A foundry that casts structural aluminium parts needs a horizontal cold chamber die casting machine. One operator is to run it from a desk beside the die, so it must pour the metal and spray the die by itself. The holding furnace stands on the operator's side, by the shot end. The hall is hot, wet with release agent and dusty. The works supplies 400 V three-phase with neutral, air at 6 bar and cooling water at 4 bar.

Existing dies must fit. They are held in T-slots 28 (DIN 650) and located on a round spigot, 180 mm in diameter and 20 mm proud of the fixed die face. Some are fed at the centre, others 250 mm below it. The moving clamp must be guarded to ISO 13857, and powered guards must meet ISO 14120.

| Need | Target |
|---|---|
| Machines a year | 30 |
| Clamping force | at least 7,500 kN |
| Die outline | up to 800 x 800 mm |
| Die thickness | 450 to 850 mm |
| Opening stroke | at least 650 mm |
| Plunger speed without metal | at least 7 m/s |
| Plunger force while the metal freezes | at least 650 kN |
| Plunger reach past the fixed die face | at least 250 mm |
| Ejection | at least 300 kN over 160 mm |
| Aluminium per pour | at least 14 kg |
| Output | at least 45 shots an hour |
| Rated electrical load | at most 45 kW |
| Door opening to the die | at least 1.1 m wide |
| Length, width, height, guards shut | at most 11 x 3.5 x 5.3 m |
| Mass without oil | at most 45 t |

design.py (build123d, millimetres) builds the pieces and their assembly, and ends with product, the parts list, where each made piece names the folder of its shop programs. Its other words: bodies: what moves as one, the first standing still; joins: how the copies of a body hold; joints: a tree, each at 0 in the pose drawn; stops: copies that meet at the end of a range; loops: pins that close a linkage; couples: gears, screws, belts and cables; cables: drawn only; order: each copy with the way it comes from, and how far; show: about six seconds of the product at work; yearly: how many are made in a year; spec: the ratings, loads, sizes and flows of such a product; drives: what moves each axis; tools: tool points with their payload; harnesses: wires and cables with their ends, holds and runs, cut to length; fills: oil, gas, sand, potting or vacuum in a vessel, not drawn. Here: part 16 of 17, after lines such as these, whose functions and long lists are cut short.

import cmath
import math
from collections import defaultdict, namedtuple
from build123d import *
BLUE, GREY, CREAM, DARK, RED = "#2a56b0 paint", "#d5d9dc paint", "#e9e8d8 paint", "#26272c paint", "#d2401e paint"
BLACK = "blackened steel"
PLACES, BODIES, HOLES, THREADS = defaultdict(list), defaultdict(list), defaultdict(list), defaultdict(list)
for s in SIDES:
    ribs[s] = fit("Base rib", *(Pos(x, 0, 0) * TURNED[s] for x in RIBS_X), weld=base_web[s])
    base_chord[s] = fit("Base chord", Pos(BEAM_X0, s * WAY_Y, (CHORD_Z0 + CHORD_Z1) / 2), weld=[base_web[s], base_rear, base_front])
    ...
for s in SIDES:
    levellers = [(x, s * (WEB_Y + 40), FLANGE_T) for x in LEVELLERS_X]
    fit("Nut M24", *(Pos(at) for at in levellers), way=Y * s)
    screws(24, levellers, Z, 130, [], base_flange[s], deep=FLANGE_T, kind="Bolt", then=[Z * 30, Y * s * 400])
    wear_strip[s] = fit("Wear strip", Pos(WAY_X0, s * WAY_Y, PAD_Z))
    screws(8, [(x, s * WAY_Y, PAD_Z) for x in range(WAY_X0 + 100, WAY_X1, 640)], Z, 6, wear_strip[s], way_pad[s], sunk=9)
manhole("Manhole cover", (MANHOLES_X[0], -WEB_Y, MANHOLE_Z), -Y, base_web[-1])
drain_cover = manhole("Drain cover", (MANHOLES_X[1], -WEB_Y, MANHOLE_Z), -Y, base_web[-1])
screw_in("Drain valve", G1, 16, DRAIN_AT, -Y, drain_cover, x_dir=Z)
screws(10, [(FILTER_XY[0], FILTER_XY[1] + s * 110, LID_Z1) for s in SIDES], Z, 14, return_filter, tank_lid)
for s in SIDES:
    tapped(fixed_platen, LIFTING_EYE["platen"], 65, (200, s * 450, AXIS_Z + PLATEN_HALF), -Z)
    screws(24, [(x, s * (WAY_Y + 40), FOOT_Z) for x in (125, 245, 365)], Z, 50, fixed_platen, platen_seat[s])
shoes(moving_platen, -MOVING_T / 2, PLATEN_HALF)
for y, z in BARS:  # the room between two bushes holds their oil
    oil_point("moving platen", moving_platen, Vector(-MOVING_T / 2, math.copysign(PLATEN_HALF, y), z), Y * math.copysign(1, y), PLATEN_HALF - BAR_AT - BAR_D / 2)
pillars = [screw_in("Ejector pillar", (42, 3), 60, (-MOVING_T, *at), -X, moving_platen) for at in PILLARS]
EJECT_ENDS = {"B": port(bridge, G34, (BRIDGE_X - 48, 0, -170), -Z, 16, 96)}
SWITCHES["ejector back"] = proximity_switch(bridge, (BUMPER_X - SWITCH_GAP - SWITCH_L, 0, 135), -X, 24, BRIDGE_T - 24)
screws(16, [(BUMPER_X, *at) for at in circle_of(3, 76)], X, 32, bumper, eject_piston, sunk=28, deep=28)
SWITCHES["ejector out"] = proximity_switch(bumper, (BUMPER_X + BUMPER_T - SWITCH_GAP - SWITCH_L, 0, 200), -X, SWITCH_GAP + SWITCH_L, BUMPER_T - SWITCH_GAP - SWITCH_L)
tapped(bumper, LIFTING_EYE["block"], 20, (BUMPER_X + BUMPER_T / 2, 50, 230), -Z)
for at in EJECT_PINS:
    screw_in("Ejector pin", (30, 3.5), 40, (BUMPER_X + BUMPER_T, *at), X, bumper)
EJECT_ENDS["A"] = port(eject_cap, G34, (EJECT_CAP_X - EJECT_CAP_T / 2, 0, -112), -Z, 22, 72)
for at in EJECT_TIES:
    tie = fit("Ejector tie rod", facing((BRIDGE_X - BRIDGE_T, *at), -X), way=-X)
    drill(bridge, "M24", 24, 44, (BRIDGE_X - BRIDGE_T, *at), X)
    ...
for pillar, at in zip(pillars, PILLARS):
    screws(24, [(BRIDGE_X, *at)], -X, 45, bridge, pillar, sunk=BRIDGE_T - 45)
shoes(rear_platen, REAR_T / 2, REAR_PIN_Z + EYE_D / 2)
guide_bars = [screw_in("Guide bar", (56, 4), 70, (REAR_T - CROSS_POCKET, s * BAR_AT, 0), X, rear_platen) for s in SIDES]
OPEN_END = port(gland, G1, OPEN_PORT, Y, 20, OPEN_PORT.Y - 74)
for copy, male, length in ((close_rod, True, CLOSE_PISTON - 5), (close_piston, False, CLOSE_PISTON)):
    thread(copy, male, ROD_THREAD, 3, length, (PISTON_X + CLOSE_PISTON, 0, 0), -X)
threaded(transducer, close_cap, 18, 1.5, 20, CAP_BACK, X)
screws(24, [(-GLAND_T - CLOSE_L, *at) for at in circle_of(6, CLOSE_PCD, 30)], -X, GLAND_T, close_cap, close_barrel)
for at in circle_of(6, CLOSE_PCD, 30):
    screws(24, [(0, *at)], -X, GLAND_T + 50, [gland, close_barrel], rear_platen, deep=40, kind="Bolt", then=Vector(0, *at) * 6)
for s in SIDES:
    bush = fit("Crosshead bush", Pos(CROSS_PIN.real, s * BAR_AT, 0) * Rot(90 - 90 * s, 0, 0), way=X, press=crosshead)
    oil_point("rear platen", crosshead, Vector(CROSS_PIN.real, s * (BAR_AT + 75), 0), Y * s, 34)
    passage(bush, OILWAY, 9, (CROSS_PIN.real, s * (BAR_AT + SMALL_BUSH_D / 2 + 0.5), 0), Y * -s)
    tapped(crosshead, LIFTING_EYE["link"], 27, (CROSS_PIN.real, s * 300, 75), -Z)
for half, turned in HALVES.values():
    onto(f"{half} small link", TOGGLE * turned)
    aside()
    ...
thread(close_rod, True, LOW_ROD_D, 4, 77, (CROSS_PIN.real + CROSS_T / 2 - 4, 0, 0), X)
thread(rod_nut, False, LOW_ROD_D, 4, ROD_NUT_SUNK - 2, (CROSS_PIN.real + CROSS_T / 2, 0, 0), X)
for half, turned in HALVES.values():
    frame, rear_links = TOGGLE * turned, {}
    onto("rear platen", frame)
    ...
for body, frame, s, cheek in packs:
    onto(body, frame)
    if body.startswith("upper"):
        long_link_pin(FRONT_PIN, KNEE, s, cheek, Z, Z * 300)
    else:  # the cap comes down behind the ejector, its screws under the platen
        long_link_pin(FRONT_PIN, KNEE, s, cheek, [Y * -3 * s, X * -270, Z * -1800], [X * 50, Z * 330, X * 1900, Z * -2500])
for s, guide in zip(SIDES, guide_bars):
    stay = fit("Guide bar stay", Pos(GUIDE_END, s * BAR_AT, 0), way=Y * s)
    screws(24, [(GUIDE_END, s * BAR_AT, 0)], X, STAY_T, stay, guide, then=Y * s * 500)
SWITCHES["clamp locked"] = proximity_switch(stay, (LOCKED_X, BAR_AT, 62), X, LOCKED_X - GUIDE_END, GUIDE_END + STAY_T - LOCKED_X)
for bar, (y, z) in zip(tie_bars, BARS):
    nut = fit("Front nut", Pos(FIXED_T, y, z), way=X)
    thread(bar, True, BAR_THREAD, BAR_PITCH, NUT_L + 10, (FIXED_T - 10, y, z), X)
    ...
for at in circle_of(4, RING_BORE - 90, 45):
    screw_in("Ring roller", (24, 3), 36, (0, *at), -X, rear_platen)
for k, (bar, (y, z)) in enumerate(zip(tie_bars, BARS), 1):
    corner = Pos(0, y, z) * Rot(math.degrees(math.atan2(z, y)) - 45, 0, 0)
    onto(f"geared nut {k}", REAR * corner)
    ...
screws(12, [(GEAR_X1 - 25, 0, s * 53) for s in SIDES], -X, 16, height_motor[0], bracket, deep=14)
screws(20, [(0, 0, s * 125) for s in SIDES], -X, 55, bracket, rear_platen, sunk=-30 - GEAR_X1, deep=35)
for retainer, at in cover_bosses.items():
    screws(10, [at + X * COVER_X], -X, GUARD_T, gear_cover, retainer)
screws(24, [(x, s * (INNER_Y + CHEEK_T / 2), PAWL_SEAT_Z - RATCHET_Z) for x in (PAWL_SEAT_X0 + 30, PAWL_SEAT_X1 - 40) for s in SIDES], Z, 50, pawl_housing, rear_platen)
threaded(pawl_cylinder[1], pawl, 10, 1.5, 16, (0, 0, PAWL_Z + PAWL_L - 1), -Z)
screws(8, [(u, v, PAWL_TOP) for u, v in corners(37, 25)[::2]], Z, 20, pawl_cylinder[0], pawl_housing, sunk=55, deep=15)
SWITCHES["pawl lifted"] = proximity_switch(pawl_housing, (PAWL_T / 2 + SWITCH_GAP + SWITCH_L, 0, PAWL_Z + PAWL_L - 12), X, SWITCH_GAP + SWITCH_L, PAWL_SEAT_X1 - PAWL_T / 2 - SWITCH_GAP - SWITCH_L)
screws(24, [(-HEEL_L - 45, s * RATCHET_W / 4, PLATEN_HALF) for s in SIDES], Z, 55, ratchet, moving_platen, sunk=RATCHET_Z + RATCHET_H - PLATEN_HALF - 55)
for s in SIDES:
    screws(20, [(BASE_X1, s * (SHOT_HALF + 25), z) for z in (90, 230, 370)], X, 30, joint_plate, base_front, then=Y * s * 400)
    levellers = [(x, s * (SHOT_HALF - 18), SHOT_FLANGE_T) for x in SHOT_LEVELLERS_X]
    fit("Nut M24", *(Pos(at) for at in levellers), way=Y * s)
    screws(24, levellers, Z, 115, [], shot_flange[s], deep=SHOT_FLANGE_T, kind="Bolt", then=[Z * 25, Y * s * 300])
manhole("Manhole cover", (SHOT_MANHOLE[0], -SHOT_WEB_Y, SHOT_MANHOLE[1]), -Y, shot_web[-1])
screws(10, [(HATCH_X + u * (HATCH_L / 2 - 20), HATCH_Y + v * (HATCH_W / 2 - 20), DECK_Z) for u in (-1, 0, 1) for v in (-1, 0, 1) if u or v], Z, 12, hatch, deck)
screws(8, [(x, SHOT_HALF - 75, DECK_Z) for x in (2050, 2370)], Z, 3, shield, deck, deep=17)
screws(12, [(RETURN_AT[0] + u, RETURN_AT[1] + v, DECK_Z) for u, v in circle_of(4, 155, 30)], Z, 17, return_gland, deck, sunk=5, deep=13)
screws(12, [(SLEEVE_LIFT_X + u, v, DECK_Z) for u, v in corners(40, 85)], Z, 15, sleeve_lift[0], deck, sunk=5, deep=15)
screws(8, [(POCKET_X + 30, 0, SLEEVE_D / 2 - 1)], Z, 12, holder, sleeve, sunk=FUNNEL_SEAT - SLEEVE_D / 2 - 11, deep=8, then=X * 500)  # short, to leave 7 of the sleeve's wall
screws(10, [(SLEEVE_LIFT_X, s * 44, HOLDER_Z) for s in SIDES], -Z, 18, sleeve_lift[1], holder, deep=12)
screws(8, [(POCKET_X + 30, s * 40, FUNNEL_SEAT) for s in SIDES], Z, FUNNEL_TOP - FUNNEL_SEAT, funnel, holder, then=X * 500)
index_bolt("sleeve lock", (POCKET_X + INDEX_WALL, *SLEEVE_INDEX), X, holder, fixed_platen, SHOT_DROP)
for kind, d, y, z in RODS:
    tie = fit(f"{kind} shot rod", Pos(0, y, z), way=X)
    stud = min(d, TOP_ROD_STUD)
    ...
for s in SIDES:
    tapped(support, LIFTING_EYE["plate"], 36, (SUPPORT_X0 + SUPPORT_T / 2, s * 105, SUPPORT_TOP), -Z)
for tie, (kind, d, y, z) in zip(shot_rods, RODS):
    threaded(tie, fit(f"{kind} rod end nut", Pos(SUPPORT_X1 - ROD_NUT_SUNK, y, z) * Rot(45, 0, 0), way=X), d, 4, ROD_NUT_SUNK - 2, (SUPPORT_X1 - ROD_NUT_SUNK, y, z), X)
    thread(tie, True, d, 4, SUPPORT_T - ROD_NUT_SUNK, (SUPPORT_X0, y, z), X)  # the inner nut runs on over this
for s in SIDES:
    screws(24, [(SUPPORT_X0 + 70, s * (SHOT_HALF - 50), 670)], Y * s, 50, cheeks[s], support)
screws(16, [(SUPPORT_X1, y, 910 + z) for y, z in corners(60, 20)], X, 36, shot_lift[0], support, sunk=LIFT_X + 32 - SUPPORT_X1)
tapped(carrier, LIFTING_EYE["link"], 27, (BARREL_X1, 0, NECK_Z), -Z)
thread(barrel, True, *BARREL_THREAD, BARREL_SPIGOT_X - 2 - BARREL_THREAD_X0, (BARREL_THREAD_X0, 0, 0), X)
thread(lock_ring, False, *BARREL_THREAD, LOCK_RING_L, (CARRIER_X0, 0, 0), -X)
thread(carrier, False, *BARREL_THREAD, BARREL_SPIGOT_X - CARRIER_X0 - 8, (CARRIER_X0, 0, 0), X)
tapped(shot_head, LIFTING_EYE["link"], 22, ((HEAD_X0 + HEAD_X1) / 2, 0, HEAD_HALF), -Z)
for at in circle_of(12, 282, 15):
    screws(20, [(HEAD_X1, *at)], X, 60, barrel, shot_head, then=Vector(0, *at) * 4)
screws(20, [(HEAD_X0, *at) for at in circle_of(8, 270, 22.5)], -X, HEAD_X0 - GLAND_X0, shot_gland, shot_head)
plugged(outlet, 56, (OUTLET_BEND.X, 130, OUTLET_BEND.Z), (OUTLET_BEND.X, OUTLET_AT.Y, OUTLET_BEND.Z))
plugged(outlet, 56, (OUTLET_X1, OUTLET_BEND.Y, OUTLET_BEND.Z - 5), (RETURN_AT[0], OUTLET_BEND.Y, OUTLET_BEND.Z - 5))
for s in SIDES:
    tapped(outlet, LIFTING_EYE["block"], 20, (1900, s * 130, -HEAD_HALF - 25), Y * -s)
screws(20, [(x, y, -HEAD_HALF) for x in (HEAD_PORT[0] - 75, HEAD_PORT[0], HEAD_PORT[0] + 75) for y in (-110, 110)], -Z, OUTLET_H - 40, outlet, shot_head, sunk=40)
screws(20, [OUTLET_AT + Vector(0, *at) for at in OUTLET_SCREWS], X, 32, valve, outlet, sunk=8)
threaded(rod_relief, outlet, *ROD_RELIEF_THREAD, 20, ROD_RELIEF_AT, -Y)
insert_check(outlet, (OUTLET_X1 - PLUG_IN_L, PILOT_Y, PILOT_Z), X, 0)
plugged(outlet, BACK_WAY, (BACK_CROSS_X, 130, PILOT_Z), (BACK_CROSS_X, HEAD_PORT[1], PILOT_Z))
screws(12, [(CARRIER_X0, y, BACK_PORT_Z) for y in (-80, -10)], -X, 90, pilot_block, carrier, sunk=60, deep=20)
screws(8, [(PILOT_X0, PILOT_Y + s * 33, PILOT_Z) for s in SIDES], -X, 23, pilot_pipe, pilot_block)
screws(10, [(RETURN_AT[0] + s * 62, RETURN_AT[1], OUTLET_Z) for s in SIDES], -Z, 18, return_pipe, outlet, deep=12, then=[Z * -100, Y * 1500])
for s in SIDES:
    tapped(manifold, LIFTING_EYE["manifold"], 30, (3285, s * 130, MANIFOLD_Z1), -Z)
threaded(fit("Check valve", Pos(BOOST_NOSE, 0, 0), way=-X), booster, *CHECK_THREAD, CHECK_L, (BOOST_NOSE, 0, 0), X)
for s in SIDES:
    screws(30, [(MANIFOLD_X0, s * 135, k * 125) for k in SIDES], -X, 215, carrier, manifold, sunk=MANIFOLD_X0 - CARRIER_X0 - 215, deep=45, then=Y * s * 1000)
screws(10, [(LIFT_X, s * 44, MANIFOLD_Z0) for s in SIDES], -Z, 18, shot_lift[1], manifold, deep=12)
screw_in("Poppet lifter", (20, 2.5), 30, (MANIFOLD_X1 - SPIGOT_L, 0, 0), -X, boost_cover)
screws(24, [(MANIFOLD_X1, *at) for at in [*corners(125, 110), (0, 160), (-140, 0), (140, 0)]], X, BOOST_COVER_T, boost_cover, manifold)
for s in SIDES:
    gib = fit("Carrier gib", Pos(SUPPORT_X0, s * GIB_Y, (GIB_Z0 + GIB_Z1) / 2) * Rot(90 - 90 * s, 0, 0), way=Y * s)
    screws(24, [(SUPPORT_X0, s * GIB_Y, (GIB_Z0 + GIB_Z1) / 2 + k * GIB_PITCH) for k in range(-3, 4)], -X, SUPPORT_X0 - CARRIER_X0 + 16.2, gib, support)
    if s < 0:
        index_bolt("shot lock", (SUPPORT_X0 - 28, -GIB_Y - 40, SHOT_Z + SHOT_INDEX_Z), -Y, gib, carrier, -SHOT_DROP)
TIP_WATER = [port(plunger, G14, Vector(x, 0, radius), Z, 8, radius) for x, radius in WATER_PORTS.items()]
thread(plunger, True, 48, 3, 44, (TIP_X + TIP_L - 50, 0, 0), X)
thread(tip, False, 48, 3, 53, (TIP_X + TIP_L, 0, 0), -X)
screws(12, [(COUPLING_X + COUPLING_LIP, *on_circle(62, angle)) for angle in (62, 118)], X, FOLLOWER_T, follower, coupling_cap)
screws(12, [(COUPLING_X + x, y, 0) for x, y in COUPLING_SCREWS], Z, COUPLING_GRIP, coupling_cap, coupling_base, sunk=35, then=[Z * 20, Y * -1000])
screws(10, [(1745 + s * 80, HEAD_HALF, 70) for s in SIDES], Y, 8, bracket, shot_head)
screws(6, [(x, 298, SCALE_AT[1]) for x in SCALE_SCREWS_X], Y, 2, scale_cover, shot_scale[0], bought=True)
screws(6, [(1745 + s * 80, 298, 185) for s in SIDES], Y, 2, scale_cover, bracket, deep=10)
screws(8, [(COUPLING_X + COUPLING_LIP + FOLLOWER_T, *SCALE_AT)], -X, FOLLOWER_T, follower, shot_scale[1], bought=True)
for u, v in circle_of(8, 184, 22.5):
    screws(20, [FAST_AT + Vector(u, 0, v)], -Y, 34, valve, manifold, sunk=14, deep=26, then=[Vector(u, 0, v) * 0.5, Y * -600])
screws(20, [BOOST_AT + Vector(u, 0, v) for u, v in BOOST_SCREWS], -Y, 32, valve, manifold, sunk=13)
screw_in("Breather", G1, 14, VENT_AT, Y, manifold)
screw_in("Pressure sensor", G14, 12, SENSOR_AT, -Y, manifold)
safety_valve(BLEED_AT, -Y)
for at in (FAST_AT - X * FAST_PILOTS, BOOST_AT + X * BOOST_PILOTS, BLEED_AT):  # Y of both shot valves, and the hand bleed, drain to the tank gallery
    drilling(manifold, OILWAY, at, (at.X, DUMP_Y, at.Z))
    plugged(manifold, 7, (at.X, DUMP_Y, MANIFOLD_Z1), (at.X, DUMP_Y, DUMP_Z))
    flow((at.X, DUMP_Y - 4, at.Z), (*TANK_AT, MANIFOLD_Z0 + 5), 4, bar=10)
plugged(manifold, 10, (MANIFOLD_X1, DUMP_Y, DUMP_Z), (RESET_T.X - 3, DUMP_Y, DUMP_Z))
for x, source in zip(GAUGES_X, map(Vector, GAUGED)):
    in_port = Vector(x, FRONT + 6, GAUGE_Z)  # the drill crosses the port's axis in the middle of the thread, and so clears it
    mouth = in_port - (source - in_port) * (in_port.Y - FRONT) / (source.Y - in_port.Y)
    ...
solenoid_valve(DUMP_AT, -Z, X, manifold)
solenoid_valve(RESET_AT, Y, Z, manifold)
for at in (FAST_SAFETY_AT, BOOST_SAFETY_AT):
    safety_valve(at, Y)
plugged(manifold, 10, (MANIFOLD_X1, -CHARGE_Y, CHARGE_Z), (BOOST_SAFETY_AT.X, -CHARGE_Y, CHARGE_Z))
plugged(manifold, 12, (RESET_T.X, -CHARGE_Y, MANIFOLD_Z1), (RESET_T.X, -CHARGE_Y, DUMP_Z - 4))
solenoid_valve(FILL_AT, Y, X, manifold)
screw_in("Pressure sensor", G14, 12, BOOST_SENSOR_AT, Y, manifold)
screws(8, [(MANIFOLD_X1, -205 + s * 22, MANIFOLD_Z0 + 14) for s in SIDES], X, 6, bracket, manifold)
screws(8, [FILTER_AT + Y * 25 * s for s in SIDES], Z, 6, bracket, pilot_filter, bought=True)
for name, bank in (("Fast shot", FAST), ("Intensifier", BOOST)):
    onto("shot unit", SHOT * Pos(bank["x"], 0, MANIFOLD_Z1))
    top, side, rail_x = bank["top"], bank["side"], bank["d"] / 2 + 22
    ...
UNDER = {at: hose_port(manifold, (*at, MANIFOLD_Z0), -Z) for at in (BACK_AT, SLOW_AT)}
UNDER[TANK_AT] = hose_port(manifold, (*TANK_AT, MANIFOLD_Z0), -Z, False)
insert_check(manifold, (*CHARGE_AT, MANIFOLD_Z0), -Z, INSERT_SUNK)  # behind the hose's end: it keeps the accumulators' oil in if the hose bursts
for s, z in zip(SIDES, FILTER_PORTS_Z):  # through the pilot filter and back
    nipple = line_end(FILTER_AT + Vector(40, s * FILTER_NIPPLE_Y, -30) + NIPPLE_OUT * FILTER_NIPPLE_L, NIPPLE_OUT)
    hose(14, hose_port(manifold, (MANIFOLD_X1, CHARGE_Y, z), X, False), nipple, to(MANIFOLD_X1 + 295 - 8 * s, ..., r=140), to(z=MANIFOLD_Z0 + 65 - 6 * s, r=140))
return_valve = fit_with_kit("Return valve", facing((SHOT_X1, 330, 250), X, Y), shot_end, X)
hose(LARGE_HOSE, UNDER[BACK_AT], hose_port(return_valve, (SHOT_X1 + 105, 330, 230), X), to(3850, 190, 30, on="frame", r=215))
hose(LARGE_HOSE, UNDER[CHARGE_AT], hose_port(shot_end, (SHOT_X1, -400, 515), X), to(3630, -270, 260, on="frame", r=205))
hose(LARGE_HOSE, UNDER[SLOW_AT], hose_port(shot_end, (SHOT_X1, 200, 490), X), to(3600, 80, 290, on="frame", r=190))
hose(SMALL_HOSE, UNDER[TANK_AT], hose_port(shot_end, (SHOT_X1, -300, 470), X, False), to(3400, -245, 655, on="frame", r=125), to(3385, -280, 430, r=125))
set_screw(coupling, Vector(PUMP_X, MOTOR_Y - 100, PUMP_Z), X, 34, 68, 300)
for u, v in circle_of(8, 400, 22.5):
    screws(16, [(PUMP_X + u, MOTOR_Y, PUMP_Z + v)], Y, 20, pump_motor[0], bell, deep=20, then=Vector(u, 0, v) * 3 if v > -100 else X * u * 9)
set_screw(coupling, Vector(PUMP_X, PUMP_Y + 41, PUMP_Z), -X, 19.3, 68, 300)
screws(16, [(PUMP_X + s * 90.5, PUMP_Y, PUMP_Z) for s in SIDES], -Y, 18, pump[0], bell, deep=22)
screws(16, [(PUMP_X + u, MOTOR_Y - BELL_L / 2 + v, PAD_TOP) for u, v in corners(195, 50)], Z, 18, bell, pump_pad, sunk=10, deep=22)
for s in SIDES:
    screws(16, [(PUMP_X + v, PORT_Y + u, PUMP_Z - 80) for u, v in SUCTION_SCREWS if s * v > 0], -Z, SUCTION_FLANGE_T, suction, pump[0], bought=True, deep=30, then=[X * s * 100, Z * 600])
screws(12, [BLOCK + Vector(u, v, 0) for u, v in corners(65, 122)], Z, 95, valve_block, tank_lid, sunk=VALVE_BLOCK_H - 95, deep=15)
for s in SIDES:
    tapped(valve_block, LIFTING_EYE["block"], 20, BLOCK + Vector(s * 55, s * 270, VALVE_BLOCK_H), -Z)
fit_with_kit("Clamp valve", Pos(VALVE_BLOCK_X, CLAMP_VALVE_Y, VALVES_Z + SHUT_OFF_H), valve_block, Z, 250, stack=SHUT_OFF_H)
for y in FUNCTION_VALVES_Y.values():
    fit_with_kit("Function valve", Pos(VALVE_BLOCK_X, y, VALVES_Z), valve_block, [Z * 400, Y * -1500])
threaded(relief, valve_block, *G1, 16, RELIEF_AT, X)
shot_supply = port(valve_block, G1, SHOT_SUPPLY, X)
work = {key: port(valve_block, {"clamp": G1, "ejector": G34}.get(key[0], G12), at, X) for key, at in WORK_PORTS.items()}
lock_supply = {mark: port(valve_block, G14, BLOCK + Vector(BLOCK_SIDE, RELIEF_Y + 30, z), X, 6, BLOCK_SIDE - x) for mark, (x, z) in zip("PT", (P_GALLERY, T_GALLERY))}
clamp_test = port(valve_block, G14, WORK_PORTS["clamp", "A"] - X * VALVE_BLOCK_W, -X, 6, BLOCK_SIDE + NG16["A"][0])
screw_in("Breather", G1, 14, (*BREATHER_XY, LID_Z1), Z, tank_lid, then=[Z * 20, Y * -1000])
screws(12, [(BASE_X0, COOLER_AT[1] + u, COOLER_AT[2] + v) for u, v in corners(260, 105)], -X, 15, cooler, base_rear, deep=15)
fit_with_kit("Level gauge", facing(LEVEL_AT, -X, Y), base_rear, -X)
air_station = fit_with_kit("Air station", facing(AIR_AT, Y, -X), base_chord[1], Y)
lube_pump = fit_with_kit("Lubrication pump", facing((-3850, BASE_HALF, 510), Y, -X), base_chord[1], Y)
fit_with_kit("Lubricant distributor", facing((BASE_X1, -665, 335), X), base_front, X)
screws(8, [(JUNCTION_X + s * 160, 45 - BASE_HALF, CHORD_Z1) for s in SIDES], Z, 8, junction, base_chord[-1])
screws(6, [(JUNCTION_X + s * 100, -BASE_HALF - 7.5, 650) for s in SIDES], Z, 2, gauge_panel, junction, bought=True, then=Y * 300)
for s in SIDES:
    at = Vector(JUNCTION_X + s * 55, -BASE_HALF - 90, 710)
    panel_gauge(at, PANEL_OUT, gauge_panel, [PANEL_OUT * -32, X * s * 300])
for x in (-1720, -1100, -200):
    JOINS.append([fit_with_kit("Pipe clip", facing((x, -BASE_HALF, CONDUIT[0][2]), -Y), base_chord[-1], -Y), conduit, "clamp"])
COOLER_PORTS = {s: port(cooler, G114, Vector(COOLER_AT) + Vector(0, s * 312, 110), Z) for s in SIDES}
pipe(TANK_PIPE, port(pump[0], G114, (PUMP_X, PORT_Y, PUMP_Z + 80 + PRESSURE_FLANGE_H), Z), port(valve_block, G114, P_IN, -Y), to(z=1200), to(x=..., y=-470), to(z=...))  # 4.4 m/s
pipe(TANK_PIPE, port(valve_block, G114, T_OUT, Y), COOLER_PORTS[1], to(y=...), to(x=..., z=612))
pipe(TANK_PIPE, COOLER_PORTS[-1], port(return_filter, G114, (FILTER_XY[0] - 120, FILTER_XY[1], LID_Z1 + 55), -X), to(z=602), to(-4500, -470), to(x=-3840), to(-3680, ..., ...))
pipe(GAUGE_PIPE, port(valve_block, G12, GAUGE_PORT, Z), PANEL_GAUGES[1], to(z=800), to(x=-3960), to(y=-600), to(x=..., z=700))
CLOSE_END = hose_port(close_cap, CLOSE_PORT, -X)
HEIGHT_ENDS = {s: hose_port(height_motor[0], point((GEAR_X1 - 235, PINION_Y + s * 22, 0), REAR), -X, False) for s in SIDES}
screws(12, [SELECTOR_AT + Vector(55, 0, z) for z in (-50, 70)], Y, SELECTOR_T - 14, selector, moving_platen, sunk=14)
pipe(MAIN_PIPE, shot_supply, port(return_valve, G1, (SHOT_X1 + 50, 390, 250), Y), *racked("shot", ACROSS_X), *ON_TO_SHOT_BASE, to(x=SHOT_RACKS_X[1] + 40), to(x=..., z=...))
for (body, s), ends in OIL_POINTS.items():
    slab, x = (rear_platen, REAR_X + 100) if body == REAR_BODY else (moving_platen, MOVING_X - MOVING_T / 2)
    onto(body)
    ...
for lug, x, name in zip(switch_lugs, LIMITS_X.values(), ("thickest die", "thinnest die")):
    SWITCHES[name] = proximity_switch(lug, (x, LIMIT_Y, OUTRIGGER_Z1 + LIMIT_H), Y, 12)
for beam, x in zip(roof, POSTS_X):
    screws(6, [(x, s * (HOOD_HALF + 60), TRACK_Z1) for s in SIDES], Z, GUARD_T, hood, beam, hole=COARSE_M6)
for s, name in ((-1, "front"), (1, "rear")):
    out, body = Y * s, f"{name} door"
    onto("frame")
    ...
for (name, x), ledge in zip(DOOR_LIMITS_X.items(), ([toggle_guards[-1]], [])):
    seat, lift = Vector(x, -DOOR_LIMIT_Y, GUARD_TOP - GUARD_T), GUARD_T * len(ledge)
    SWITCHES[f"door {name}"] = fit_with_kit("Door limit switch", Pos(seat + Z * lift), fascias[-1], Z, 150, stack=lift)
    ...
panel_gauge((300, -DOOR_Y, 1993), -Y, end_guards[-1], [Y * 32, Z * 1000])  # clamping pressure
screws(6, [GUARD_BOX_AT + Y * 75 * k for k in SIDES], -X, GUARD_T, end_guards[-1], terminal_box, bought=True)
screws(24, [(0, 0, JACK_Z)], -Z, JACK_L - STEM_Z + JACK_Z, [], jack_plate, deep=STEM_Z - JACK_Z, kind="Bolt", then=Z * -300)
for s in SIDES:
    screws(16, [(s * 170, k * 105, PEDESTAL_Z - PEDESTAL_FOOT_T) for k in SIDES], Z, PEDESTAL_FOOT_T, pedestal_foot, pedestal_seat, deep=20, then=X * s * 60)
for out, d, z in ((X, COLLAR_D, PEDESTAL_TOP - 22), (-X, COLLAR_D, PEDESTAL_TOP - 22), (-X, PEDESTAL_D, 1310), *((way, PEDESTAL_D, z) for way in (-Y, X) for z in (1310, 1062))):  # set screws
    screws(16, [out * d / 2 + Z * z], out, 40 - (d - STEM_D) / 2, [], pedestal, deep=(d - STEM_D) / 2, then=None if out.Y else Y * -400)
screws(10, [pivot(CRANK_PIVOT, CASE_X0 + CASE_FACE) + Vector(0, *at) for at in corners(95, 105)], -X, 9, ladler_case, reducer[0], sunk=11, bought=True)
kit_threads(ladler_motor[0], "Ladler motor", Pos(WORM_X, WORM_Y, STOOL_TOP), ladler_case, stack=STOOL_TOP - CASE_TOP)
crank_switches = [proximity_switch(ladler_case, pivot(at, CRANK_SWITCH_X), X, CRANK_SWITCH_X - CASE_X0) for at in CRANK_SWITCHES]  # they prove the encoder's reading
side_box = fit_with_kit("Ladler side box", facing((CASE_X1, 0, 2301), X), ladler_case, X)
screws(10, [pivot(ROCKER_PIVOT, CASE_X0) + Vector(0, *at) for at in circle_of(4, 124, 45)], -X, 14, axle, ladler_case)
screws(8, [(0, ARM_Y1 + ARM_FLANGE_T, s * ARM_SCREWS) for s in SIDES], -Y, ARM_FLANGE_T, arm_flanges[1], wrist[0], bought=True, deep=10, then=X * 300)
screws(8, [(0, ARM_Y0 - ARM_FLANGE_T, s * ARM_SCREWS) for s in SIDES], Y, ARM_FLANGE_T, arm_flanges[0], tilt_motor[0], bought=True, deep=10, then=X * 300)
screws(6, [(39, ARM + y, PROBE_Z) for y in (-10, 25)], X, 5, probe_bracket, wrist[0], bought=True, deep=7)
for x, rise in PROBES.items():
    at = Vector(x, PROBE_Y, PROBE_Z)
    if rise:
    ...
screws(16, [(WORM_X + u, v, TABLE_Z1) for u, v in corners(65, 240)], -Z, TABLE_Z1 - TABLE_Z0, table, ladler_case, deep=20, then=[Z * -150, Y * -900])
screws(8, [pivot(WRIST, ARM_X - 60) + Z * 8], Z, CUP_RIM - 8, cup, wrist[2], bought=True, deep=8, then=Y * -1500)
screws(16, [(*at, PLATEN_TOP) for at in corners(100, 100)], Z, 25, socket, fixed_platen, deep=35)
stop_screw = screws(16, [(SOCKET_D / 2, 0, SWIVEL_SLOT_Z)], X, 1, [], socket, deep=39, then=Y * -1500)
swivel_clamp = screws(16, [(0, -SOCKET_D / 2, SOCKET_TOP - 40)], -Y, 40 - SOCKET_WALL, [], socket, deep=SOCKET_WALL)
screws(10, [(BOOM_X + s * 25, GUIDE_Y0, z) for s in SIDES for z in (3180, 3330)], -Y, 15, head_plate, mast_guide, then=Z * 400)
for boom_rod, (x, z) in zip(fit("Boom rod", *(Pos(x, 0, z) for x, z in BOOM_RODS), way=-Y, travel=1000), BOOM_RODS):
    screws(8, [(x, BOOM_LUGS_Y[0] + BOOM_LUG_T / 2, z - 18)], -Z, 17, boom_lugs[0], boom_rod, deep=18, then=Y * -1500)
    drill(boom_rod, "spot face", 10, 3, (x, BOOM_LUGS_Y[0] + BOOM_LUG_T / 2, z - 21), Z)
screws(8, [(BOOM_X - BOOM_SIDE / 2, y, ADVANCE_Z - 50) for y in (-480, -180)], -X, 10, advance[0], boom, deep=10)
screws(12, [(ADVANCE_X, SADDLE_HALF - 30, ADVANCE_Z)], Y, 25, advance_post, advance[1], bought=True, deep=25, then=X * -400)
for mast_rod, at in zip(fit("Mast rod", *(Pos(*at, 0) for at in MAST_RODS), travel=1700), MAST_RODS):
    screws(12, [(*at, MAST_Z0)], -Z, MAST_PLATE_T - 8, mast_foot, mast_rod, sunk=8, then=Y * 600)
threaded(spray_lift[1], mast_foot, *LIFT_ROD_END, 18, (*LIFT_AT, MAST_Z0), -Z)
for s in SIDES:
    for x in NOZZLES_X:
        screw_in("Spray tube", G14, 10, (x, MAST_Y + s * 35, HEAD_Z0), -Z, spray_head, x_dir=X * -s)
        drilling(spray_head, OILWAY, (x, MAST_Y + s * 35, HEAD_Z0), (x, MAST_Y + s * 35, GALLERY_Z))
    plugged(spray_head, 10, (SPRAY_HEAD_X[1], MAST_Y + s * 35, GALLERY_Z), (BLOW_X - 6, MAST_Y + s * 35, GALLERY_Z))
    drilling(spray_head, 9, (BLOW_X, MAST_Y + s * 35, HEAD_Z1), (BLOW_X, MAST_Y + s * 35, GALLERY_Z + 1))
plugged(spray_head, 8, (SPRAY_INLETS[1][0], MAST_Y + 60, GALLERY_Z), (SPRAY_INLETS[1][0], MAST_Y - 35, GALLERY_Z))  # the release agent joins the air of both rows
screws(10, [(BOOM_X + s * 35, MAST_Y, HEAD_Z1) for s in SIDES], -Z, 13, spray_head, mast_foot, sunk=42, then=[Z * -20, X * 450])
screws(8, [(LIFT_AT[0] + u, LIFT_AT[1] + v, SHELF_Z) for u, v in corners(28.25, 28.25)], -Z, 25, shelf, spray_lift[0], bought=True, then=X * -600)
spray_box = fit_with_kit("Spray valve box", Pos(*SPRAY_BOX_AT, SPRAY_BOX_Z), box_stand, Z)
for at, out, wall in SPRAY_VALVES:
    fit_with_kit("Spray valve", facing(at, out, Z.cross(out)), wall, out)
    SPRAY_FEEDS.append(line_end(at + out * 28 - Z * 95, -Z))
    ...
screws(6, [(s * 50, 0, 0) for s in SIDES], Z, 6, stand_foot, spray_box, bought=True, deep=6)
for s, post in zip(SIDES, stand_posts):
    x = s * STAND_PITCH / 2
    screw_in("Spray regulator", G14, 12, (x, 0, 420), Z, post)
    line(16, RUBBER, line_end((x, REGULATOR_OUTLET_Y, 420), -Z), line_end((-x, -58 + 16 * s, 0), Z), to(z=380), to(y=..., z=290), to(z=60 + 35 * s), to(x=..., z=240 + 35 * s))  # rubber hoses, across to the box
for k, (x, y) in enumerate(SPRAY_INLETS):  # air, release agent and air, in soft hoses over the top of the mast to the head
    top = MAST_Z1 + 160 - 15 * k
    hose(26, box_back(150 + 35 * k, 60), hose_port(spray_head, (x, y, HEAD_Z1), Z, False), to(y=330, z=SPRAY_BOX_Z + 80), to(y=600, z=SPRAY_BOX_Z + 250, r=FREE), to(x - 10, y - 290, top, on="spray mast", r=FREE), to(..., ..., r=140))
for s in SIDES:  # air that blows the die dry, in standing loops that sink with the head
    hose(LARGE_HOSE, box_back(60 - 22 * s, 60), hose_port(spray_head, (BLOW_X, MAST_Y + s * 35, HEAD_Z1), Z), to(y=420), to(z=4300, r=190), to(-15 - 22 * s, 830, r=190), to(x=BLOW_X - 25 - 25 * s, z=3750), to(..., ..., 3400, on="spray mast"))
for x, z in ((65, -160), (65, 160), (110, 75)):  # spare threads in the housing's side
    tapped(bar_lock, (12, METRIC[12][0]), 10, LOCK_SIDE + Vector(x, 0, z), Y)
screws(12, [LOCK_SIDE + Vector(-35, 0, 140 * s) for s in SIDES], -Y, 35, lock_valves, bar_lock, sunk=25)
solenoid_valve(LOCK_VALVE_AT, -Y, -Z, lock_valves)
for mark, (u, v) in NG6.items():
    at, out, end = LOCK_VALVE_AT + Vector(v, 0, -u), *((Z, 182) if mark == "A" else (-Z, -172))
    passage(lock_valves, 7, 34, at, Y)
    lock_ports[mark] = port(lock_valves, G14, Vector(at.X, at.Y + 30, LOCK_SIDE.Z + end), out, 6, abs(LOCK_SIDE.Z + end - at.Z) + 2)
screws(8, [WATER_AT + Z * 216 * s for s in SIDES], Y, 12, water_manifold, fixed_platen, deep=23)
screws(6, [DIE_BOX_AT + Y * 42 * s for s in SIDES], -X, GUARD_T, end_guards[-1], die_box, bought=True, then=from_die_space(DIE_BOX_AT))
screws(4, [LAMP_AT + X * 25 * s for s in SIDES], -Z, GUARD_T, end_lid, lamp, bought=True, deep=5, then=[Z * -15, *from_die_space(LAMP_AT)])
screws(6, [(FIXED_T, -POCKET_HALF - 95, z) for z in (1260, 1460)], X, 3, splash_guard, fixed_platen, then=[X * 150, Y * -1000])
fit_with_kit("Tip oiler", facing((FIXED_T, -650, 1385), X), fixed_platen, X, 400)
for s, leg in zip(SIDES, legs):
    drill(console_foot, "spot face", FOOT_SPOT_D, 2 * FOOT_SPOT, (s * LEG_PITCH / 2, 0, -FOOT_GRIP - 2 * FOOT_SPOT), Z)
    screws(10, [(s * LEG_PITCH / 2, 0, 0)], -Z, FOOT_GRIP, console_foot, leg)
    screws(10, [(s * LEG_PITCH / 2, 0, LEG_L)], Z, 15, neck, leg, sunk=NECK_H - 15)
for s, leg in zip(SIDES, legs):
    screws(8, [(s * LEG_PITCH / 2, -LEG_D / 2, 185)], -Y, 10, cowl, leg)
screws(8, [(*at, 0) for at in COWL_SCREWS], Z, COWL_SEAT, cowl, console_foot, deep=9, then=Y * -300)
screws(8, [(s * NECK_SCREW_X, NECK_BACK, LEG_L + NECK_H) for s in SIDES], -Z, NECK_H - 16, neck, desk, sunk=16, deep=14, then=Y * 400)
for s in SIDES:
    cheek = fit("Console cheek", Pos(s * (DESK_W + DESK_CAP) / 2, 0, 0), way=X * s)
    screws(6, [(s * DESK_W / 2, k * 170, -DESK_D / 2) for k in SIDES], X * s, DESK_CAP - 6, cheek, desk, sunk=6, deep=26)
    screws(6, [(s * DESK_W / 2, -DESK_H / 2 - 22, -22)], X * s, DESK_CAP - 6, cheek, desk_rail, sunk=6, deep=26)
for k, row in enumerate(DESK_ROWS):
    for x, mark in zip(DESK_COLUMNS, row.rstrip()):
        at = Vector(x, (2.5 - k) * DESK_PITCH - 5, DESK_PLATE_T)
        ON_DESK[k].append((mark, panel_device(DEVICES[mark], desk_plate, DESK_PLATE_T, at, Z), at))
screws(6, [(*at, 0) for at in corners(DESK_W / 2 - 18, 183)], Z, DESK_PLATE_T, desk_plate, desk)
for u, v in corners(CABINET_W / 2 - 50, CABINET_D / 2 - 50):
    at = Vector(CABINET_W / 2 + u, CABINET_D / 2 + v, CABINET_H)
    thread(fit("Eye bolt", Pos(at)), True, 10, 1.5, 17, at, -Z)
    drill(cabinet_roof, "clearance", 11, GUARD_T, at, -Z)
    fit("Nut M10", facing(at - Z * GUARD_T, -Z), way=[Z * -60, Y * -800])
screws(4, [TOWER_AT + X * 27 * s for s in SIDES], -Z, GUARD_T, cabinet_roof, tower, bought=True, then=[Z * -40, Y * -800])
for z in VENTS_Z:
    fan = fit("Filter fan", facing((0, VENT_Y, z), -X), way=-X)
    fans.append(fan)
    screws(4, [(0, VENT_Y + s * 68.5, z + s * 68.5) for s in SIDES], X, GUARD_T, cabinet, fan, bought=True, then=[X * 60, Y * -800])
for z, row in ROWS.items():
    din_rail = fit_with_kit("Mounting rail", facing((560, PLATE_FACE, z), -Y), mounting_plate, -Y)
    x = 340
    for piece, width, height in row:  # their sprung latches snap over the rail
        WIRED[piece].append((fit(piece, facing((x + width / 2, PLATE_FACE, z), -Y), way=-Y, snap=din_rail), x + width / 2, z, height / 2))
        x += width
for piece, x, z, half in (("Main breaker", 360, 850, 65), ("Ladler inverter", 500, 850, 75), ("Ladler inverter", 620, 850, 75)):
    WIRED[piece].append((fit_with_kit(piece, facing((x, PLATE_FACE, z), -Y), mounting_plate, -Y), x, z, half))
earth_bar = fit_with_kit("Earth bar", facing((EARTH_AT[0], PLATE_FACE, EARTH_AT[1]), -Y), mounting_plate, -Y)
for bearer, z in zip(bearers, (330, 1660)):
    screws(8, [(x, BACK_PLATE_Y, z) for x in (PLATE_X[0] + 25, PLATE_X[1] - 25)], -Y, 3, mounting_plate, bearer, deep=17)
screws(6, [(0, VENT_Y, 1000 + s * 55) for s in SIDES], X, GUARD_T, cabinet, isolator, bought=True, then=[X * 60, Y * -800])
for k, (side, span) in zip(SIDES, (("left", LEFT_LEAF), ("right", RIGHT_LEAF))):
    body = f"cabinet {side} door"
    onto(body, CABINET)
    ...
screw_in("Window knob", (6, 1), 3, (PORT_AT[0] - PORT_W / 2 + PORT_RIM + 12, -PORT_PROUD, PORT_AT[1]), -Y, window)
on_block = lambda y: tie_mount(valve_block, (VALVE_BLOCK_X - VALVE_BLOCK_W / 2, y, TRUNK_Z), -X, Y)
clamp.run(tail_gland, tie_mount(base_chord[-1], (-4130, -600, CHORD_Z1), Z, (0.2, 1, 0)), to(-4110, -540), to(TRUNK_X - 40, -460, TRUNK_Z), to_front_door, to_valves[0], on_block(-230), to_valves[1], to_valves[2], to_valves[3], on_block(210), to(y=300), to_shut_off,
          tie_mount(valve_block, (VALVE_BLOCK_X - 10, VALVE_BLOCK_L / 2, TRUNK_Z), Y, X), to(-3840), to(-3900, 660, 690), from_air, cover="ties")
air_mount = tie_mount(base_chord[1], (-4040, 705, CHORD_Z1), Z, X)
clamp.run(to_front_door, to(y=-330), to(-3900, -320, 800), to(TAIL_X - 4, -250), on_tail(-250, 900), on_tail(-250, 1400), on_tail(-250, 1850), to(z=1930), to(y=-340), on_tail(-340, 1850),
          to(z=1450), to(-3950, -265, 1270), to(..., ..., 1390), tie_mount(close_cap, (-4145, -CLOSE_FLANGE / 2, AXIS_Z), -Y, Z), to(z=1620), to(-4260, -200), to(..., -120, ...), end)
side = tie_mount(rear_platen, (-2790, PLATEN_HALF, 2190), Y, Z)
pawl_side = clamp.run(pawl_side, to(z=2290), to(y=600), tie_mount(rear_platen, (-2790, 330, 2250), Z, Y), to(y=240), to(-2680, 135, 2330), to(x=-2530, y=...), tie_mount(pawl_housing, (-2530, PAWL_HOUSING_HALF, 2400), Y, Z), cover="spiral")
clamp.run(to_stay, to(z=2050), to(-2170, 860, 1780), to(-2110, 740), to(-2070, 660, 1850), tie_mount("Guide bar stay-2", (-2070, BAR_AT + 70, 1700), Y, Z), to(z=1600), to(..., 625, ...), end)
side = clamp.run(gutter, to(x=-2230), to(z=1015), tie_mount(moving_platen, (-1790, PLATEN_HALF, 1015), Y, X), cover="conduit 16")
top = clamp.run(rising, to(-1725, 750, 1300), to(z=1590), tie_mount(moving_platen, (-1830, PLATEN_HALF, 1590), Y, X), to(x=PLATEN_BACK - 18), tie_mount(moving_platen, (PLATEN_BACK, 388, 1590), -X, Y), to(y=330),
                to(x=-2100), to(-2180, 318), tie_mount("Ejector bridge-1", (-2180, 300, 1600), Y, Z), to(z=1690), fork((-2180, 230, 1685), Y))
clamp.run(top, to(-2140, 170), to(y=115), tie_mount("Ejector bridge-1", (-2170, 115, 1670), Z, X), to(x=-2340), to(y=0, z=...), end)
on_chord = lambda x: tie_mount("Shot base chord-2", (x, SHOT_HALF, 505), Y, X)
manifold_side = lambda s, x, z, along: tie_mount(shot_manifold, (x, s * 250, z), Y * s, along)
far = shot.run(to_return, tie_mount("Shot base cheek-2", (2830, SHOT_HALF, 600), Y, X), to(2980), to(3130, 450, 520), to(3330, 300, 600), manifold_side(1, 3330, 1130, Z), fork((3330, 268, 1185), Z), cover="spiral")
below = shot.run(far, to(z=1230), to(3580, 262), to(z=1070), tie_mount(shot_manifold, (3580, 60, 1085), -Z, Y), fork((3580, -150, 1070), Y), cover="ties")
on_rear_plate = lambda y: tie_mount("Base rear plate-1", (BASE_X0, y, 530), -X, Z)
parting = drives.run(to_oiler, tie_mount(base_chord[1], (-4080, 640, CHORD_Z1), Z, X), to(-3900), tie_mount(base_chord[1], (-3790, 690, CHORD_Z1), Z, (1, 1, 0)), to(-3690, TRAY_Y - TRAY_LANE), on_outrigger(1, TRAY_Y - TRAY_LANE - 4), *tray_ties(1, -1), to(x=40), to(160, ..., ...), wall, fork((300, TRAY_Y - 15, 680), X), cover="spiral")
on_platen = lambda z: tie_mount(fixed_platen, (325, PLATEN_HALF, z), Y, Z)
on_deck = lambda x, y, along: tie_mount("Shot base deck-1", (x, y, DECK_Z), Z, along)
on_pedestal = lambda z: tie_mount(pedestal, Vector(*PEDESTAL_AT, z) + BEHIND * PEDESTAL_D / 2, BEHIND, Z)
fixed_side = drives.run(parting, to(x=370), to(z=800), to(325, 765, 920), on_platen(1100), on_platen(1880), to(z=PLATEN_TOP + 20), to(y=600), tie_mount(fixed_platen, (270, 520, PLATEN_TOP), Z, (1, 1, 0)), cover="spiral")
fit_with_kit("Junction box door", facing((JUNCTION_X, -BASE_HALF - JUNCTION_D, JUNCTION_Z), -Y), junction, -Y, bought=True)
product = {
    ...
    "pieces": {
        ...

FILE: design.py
        "Ladler motor shaft": {"bought": "brake gear motor 0.75 kW, 400 rpm, 400 V, with multi-turn absolute encoder, square flange FF165", "material": "steel", "finish": "steel", "grams": 880},
        "Ladler side box": {"bought": "steel enclosure 840 x 608 x 166 with terminal box 300 x 235 x 135, IP54, with the arm's limit cams and two level relays, wired to M12 and M23 sockets", "material": "mild steel", "finish": CREAM, "grams": 19000, "threads": THREADS["Ladler side box"]},
        "Junction box door": {"bought": "cover 550 x 615 of the wall cabinet, with gasket and four captive screws", "material": "mild steel", "finish": GREY, "grams": 4000, "threads": THREADS["Junction box door"]},
        "Ladle crank": {"folder": "ladle_crank", "material": "alloy steel 42CrMo4", "finish": CREAM},
        "Ladle rocker": {"folder": "ladle_rocker", "material": "ductile iron GJS-600", "finish": RED},
        "Plain bush": {"folder": "plain_bush", "material": "bronze CuSn12", "finish": "bronze"},
        "Circlip": {"bought": "shaft circlip DIN 471 40 x 1.75, groove 37.5 x 1.85", "material": "spring steel", "finish": BLACK, "grams": 6},
        "Rocker axle": {"folder": "rocker_axle", "material": "steel C45", "finish": CREAM},
        "Arm rocker pin": {"folder": "arm_rocker_pin", "material": "structural steel S355", "finish": CREAM},
        "Arm crank pin": {"folder": "arm_crank_pin", "material": "structural steel S355", "finish": CREAM},
        "Ladle arm": {"folder": "ladle_arm", "material": "structural steel S355", "finish": "white paint"},
        "Arm flange": {"folder": "arm_flange", "material": "mild steel S235", "finish": "white paint"},
        "Tilt motor": {"bought": "brake servo motor 200 W with planetary head 5:1, 60 square", "material": "aluminium", "finish": "black paint", "grams": 2600, "threads": THREADS["Tilt motor"]},
        "Tilt motor shaft": {"bought": "brake servo motor 200 W with planetary head 5:1, 60 square", "material": "steel", "finish": "steel", "grams": 300},
        "Tilt shaft": {"folder": "tilt_shaft", "material": "steel C45", "finish": "steel"},
        "Wrist gearbox": {"bought": "worm gearbox for hot work, centres 40, ratio 40, 45 N m", "material": "cast iron", "finish": "white paint", "grams": 3200, "threads": THREADS["Wrist gearbox"]},
        "Wrist wheel": {"bought": "worm gearbox for hot work, centres 40, ratio 40, 45 N m", "material": "steel", "finish": "steel", "grams": 600, "threads": THREADS["Wrist wheel"]},
        "Wrist worm": {"bought": "worm gearbox for hot work, centres 40, ratio 40, 45 N m", "material": "steel", "finish": "steel", "grams": 250},
        "Ladle cup": {"folder": "ladle_cup", "material": "cast iron GJL-300", "finish": "#8d8a8c paint"},
        "Probe bracket": {"folder": "probe_bracket", "material": "stainless steel 304", "finish": "steel", "threads": THREADS["Probe bracket"]},
        "Level probe": {"bought": "melt level probe M10 with ceramic insulator", "material": "stainless steel 304", "finish": "steel", "grams": 90, "threads": THREADS["Level probe"]},
        "Sprayer socket": {"folder": "sprayer_socket", "material": "ductile iron GJS-600", "finish": CREAM},
        "Sprayer column": {"folder": "sprayer_column", "material": "structural steel S355", "finish": CREAM},
        "Sprayer saddle": {"folder": "sprayer_saddle", "material": "structural steel S355", "finish": CREAM},
        "Advance post": {"folder": "advance_post", "material": "mild steel S235", "finish": CREAM},
        "Boom": {"folder": "boom", "material": "structural steel S355", "finish": CREAM},
        "Boom cap": {"folder": "boom_cap", "material": "mild steel S235", "finish": CREAM},
        "Boom lug": {"folder": "boom_lug", "material": "mild steel S235", "finish": CREAM},
        "Boom rod": {"folder": "boom_rod", "material": "steel C45", "finish": "chrome"},
        "Boom head plate": {"folder": "boom_head_plate", "material": "mild steel S235", "finish": CREAM},
        "Cylinder shelf": {"folder": "cylinder_shelf", "material": "mild steel S235", "finish": CREAM},
        "Spray box stand": {"folder": "spray_box_stand", "material": "mild steel S235", "finish": CREAM},
        "Mast guide": {"folder": "mast_guide", "material": "aluminium 6061-T6", "finish": CREAM},
        "Mast": {"folder": "mast", "material": "aluminium 6063-T6", "finish": "aluminium"},
        "Mast foot": {"folder": "mast_foot", "material": "aluminium 6061-T6", "finish": "aluminium", "threads": THREADS["Mast foot"]},
        "Mast cap": {"folder": "mast_cap", "material": "aluminium 6061-T6", "finish": "black paint"},
        "Mast rod": {"folder": "mast_rod", "material": "steel C45", "finish": "chrome"},
        "Spray cylinder": {"bought": "air cylinder 63 x 1200, ISO 15552, with sprung rod lock, long rod and two position switches, 24 V", "material": "aluminium", "finish": "aluminium", "grams": 10500, "threads": THREADS["Spray cylinder"]},
        "Spray cylinder rod": {"bought": "air cylinder 63 x 1200, ISO 15552, with sprung rod lock, long rod and two position switches, 24 V", "material": "steel", "finish": "chrome", "grams": 4300, "threads": THREADS["Spray cylinder rod"]},
        "Advance actuator": {"bought": "screw actuator 300 stroke, 3 kN, brake motor 120 W 400 V", "material": "aluminium", "finish": CREAM, "grams": 9000},
        "Advance actuator rod": {"bought": "screw actuator 300 stroke, 3 kN, brake motor 120 W 400 V", "material": "steel", "finish": "chrome", "grams": 1800, "threads": THREADS["Advance actuator rod"]},
        "Spray head": {"folder": "spray_head", "material": "aluminium 6061-T6", "finish": "aluminium", "threads": THREADS["Spray head"]},
        "Spray tube": {"bought": "row of five copper spray tubes 8 x 500 with nozzles, union nut G1/4", "material": "copper", "finish": "copper", "grams": 700, "threads": THREADS["Spray tube"]},
        "Spray valve box": {"bought": "valve cabinet 360 x 270 x 240 with 6 pilot valves, 24 V, and a reversing starter, wired to M12 and M23 sockets", "material": "mild steel", "finish": "white paint", "grams": 9500, "threads": THREADS["Spray valve box"]},
        "Spray valve": {"bought": "2/2 process valve G1 with pilot, 24 V, with its fixing kit", "material": "aluminium", "finish": "#4b535e paint", "grams": 1920, "threads": THREADS["Spray valve"]},
        "Hose stand foot": {"folder": "hose_stand_foot", "material": "mild steel S235", "finish": "zinc steel"},
        "Hose stand post": {"folder": "hose_stand_post", "material": "mild steel S235", "finish": "zinc steel", "threads": THREADS["Hose stand post"]},
        "Hose stand bar": {"folder": "hose_stand_bar", "material": "mild steel S235", "finish": "zinc steel"},
        "Spray regulator": {"bought": "pressure regulator G1/4 with gauge, 10 bar", "material": "brass", "finish": "brass", "grams": 450, "threads": THREADS["Spray regulator"]},
        "Console foot": {"folder": "console_foot", "material": "cast iron GJL-300", "finish": DARK},
        "Console leg": {"folder": "console_leg", "material": "aluminium 6061-T6", "finish": "aluminium"},
        "Console duct": {"folder": "console_duct", "material": "aluminium 6063-T6", "finish": "black paint"},
        "Console cowl": {"folder": "console_cowl", "material": "aluminium A356", "finish": DARK},
        "Console neck": {"folder": "console_neck", "material": "aluminium 6061-T6", "finish": DARK},
        "Console shell": {"folder": "console_shell", "material": "aluminium A356", "finish": "aluminium"},
        "Console cheek": {"folder": "console_cheek", "material": "aluminium 6061-T6", "finish": "#73777d paint"},
        "Console rail": {"folder": "console_rail", "material": "aluminium 6061-T6", "finish": "#c8282c paint"},
        "Console plate": {"folder": "console_plate", "material": "aluminium 5052-H32", "finish": "aluminium"},
        "Selector": {"bought": "one-piece selector 22 mm, 1 NO 1 NC, 24 V, 3 positions, black handle", "material": "PA6", "finish": "black plastic", "grams": 20, "threads": THREADS["Selector"]},
        "Yellow mushroom": {"bought": "one-piece mushroom button 22 mm, 1 NO 1 NC, 24 V, yellow", "material": "PA6", "finish": "yellow plastic", "grams": 22, "threads": THREADS["Yellow mushroom"]},
        "Green mushroom": {"bought": "one-piece mushroom button 22 mm, 1 NO 1 NC, 24 V, green", "material": "PA6", "finish": "#3fa58a plastic", "grams": 22, "threads": THREADS["Green mushroom"]},
        "Black mushroom": {"bought": "one-piece mushroom button 22 mm, 1 NO 1 NC, 24 V, black", "material": "PA6", "finish": "black plastic", "grams": 22, "threads": THREADS["Black mushroom"]},
        "White lamp": {"bought": "pilot light 22 mm, white, 24 V", "material": "PC", "finish": "white plastic", "grams": 15, "threads": THREADS["White lamp"]},
        "Amber lamp": {"bought": "pilot light 22 mm, amber, 24 V", "material": "PC", "finish": "orange plastic", "grams": 15, "threads": THREADS["Amber lamp"]},
        "Green button": {"bought": "one-piece push button 22 mm, 1 NO 1 NC, 24 V, green", "material": "PA6", "finish": "#3fa58a plastic", "grams": 16, "threads": THREADS["Green button"]},
        "Key switch": {"bought": "one-piece key switch 22 mm, 1 NO 1 NC, 24 V, set-up and production", "material": "zinc", "finish": "chrome", "grams": 45, "threads": THREADS["Key switch"]},
        "Emergency stop": {"bought": "one-piece latching stop button 22 mm, 2 NC, 24 V, red, head 40", "material": "PA6", "finish": "red plastic", "grams": 30, "threads": THREADS["Emergency stop"]},
        "Blanking plug": {"bought": "blanking plug 22 mm", "material": "PA6", "finish": "grey plastic", "grams": 6},
        "Switch nut": {"bought": "ring nut M22 x 1", "material": "PA6", "finish": "grey plastic", "grams": 2, "threads": THREADS["Switch nut"]},
        "Cabinet plinth": {"folder": "cabinet_plinth", "material": "steel DC01", "finish": DARK},
        "Cabinet shell": {"folder": "cabinet_shell", "material": "steel DC01", "finish": GREY},
        "Cabinet floor": {"folder": "cabinet_floor", "material": "steel DC01", "finish": GREY},
        "Cabinet roof": {"folder": "cabinet_roof", "material": "steel DC01", "finish": GREY},
        "Cabinet left door": {"folder": "cabinet_left_door", "material": "steel DC01", "finish": GREY},
        "Cabinet right door": {"folder": "cabinet_right_door", "material": "steel DC01", "finish": GREY},
        "Window rim": {"folder": "window_rim", "material": "steel DC01", "finish": GREY},
        "Window door": {"folder": "window_door", "material": "steel DC01", "finish": GREY},
        "Window knob": {"bought": "knob 22 with stud M6", "material": "PA6", "finish": "black plastic", "grams": 12, "threads": THREADS["Window knob"]},
        "Window pane": {"folder": "window_pane", "material": "PC", "finish": "clear"},
        "Touch screen": {"bought": "operator touch screen 262 x 160, 24 V", "material": "PC", "finish": "#55585e plastic", "grams": 1100, "threads": THREADS["Touch screen"]},
        "Panel meter": {"bought": "volt and amp meter 130 x 85, 400 V", "material": "PC", "finish": "#55585e plastic", "grams": 350, "threads": THREADS["Panel meter"]},
        "Digital indicator": {"bought": "digital indicator 22 mm, head 60 x 45, 24 V", "material": "PC", "finish": "white plastic", "grams": 40, "threads": THREADS["Digital indicator"]},
        "Filter fan": {"bought": "filter fan 150 x 150, 24 V, 55 m3/h", "material": "ABS", "finish": "#b9b9bf plastic", "grams": 600, "threads": THREADS["Filter fan"]},
        "Isolator handle": {"bought": "rotary isolator 125 A, 3 poles, with side handle", "material": "PA6", "finish": "white plastic", "grams": 900, "threads": THREADS["Isolator handle"]},
        "Light tower": {"bought": "signal tower 40, red and green, on a pole, 24 V", "material": "PC", "finish": "#d9603c plastic", "grams": 320, "threads": THREADS["Light tower"]},
        "Eye bolt": {"bought": "lifting eye M10, DIN 580", "material": "steel", "finish": "zinc steel", "grams": 110, "threads": THREADS["Eye bolt"]},
        "Door sill": {"folder": "door_sill", "material": "mild steel S235", "finish": GREY},
        "Cabinet mullion": {"folder": "cabinet_mullion", "material": "mild steel S235", "finish": GREY},
        "Grommet": {"bought": "membrane grommet for a 40 hole in 2 mm sheet, cut to grip 30", "material": "rubber EPDM", "finish": "black rubber", "grams": 8},
        "Plate bearer": {"folder": "plate_bearer", "material": "mild steel S235", "finish": GREY},
        "Mounting plate": {"folder": "mounting_plate", "material": "galvanised steel DX51D", "finish": "zinc steel"},
        "Mounting rail": {"bought": "top-hat rail 35 x 7.5, 500 long", "material": "mild steel", "finish": "zinc steel", "grams": 160, "threads": THREADS["Mounting rail"]},
        "Wiring duct": {"bought": "slotted wiring duct 60 x 60 x 500 with lid and tie clip, self-adhesive", "material": "ABS", "finish": "#8d99a6 plastic", "grams": 200},
        "Earth stud": {"bought": "earthing weld stud M6 with flange, washer and nut", "material": "mild steel", "finish": "copper", "grams": 9},
        "Pump contactor": {"bought": "power contactor 65 A, 3 poles, twin box terminals, 24 V coil, break contact, star link", "material": "PA6", "finish": "light grey plastic", "grams": 900},
        "Overload relay": {"bought": "thermal overload relay 30 to 45 A", "material": "PA6", "finish": "light grey plastic", "grams": 400},
        "Branch breaker": {"bought": "miniature breaker C10, 3 poles, 400 V", "material": "PA6", "finish": "white plastic", "grams": 330},
        "Power supply": {"bought": "switching supply 400 V to 24 V, 20 A, for rail", "material": "aluminium", "finish": "aluminium", "grams": 1050},
        "Controller": {"bought": "programmable controller with three modules, 24 V, 62 in, 58 out, three bus ports", "material": "PC", "finish": "light grey plastic", "grams": 1410},
        "Safety relay": {"bought": "safety relay, 24 V, two channels each for stops and doors, four contacts", "material": "PA6", "finish": "yellow plastic", "grams": 250},
        "Terminal row": {"bought": "row of 64 terminals 2.5 mm2, with six fuses and a relay, 7 of 16 mm2 and one of 35, for rail", "material": "PA6", "finish": "light grey plastic", "grams": 750},
        "Earth bar": {"bought": "earth bar 300 with six clamps for 35 mm2", "material": "brass", "finish": "brass", "grams": 520, "threads": THREADS["Earth bar"]},
        "Main breaker": {"bought": "main circuit breaker 125 A, 3 poles, 25 kA, with tap terminals and a current transformer", "material": "PA6", "finish": "dark grey plastic", "grams": 900, "threads": THREADS["Main breaker"]},
        "Ladler inverter": {"bought": "inverter 0.75 kW, 400 V, with encoder input, brake output, safe torque off and two bus ports, for induction and servo motors", "material": "PC", "finish": "dark grey plastic", "grams": 1200, "threads": THREADS["Ladler inverter"]},
        "Bar lock valve block": {"folder": "bar_lock_valve_block", "material": "steel C45", "finish": GREY, "threads": THREADS["Bar lock valve block"]},
        "Die terminal box": {"bought": "terminal box 120 x 125 x 70, IP65, for core and die signals, wired to M12 sockets", "material": "aluminium", "finish": "white paint", "grams": 900, "threads": THREADS["Die terminal box"]},
        "Work lamp": {"bought": "work lamp 110, LED 24 V, on a stalk", "material": "aluminium", "finish": "#a9adb5 paint", "grams": 900, "threads": THREADS["Work lamp"]},
        "Splash guard": {"folder": "splash_guard", "material": "steel DC01", "finish": "#ee8040 paint"},
        "Tip oiler": {"bought": "metering valve for plunger oil, 24 V", "material": "aluminium", "finish": CREAM, "grams": 400, "threads": THREADS["Tip oiler"]},
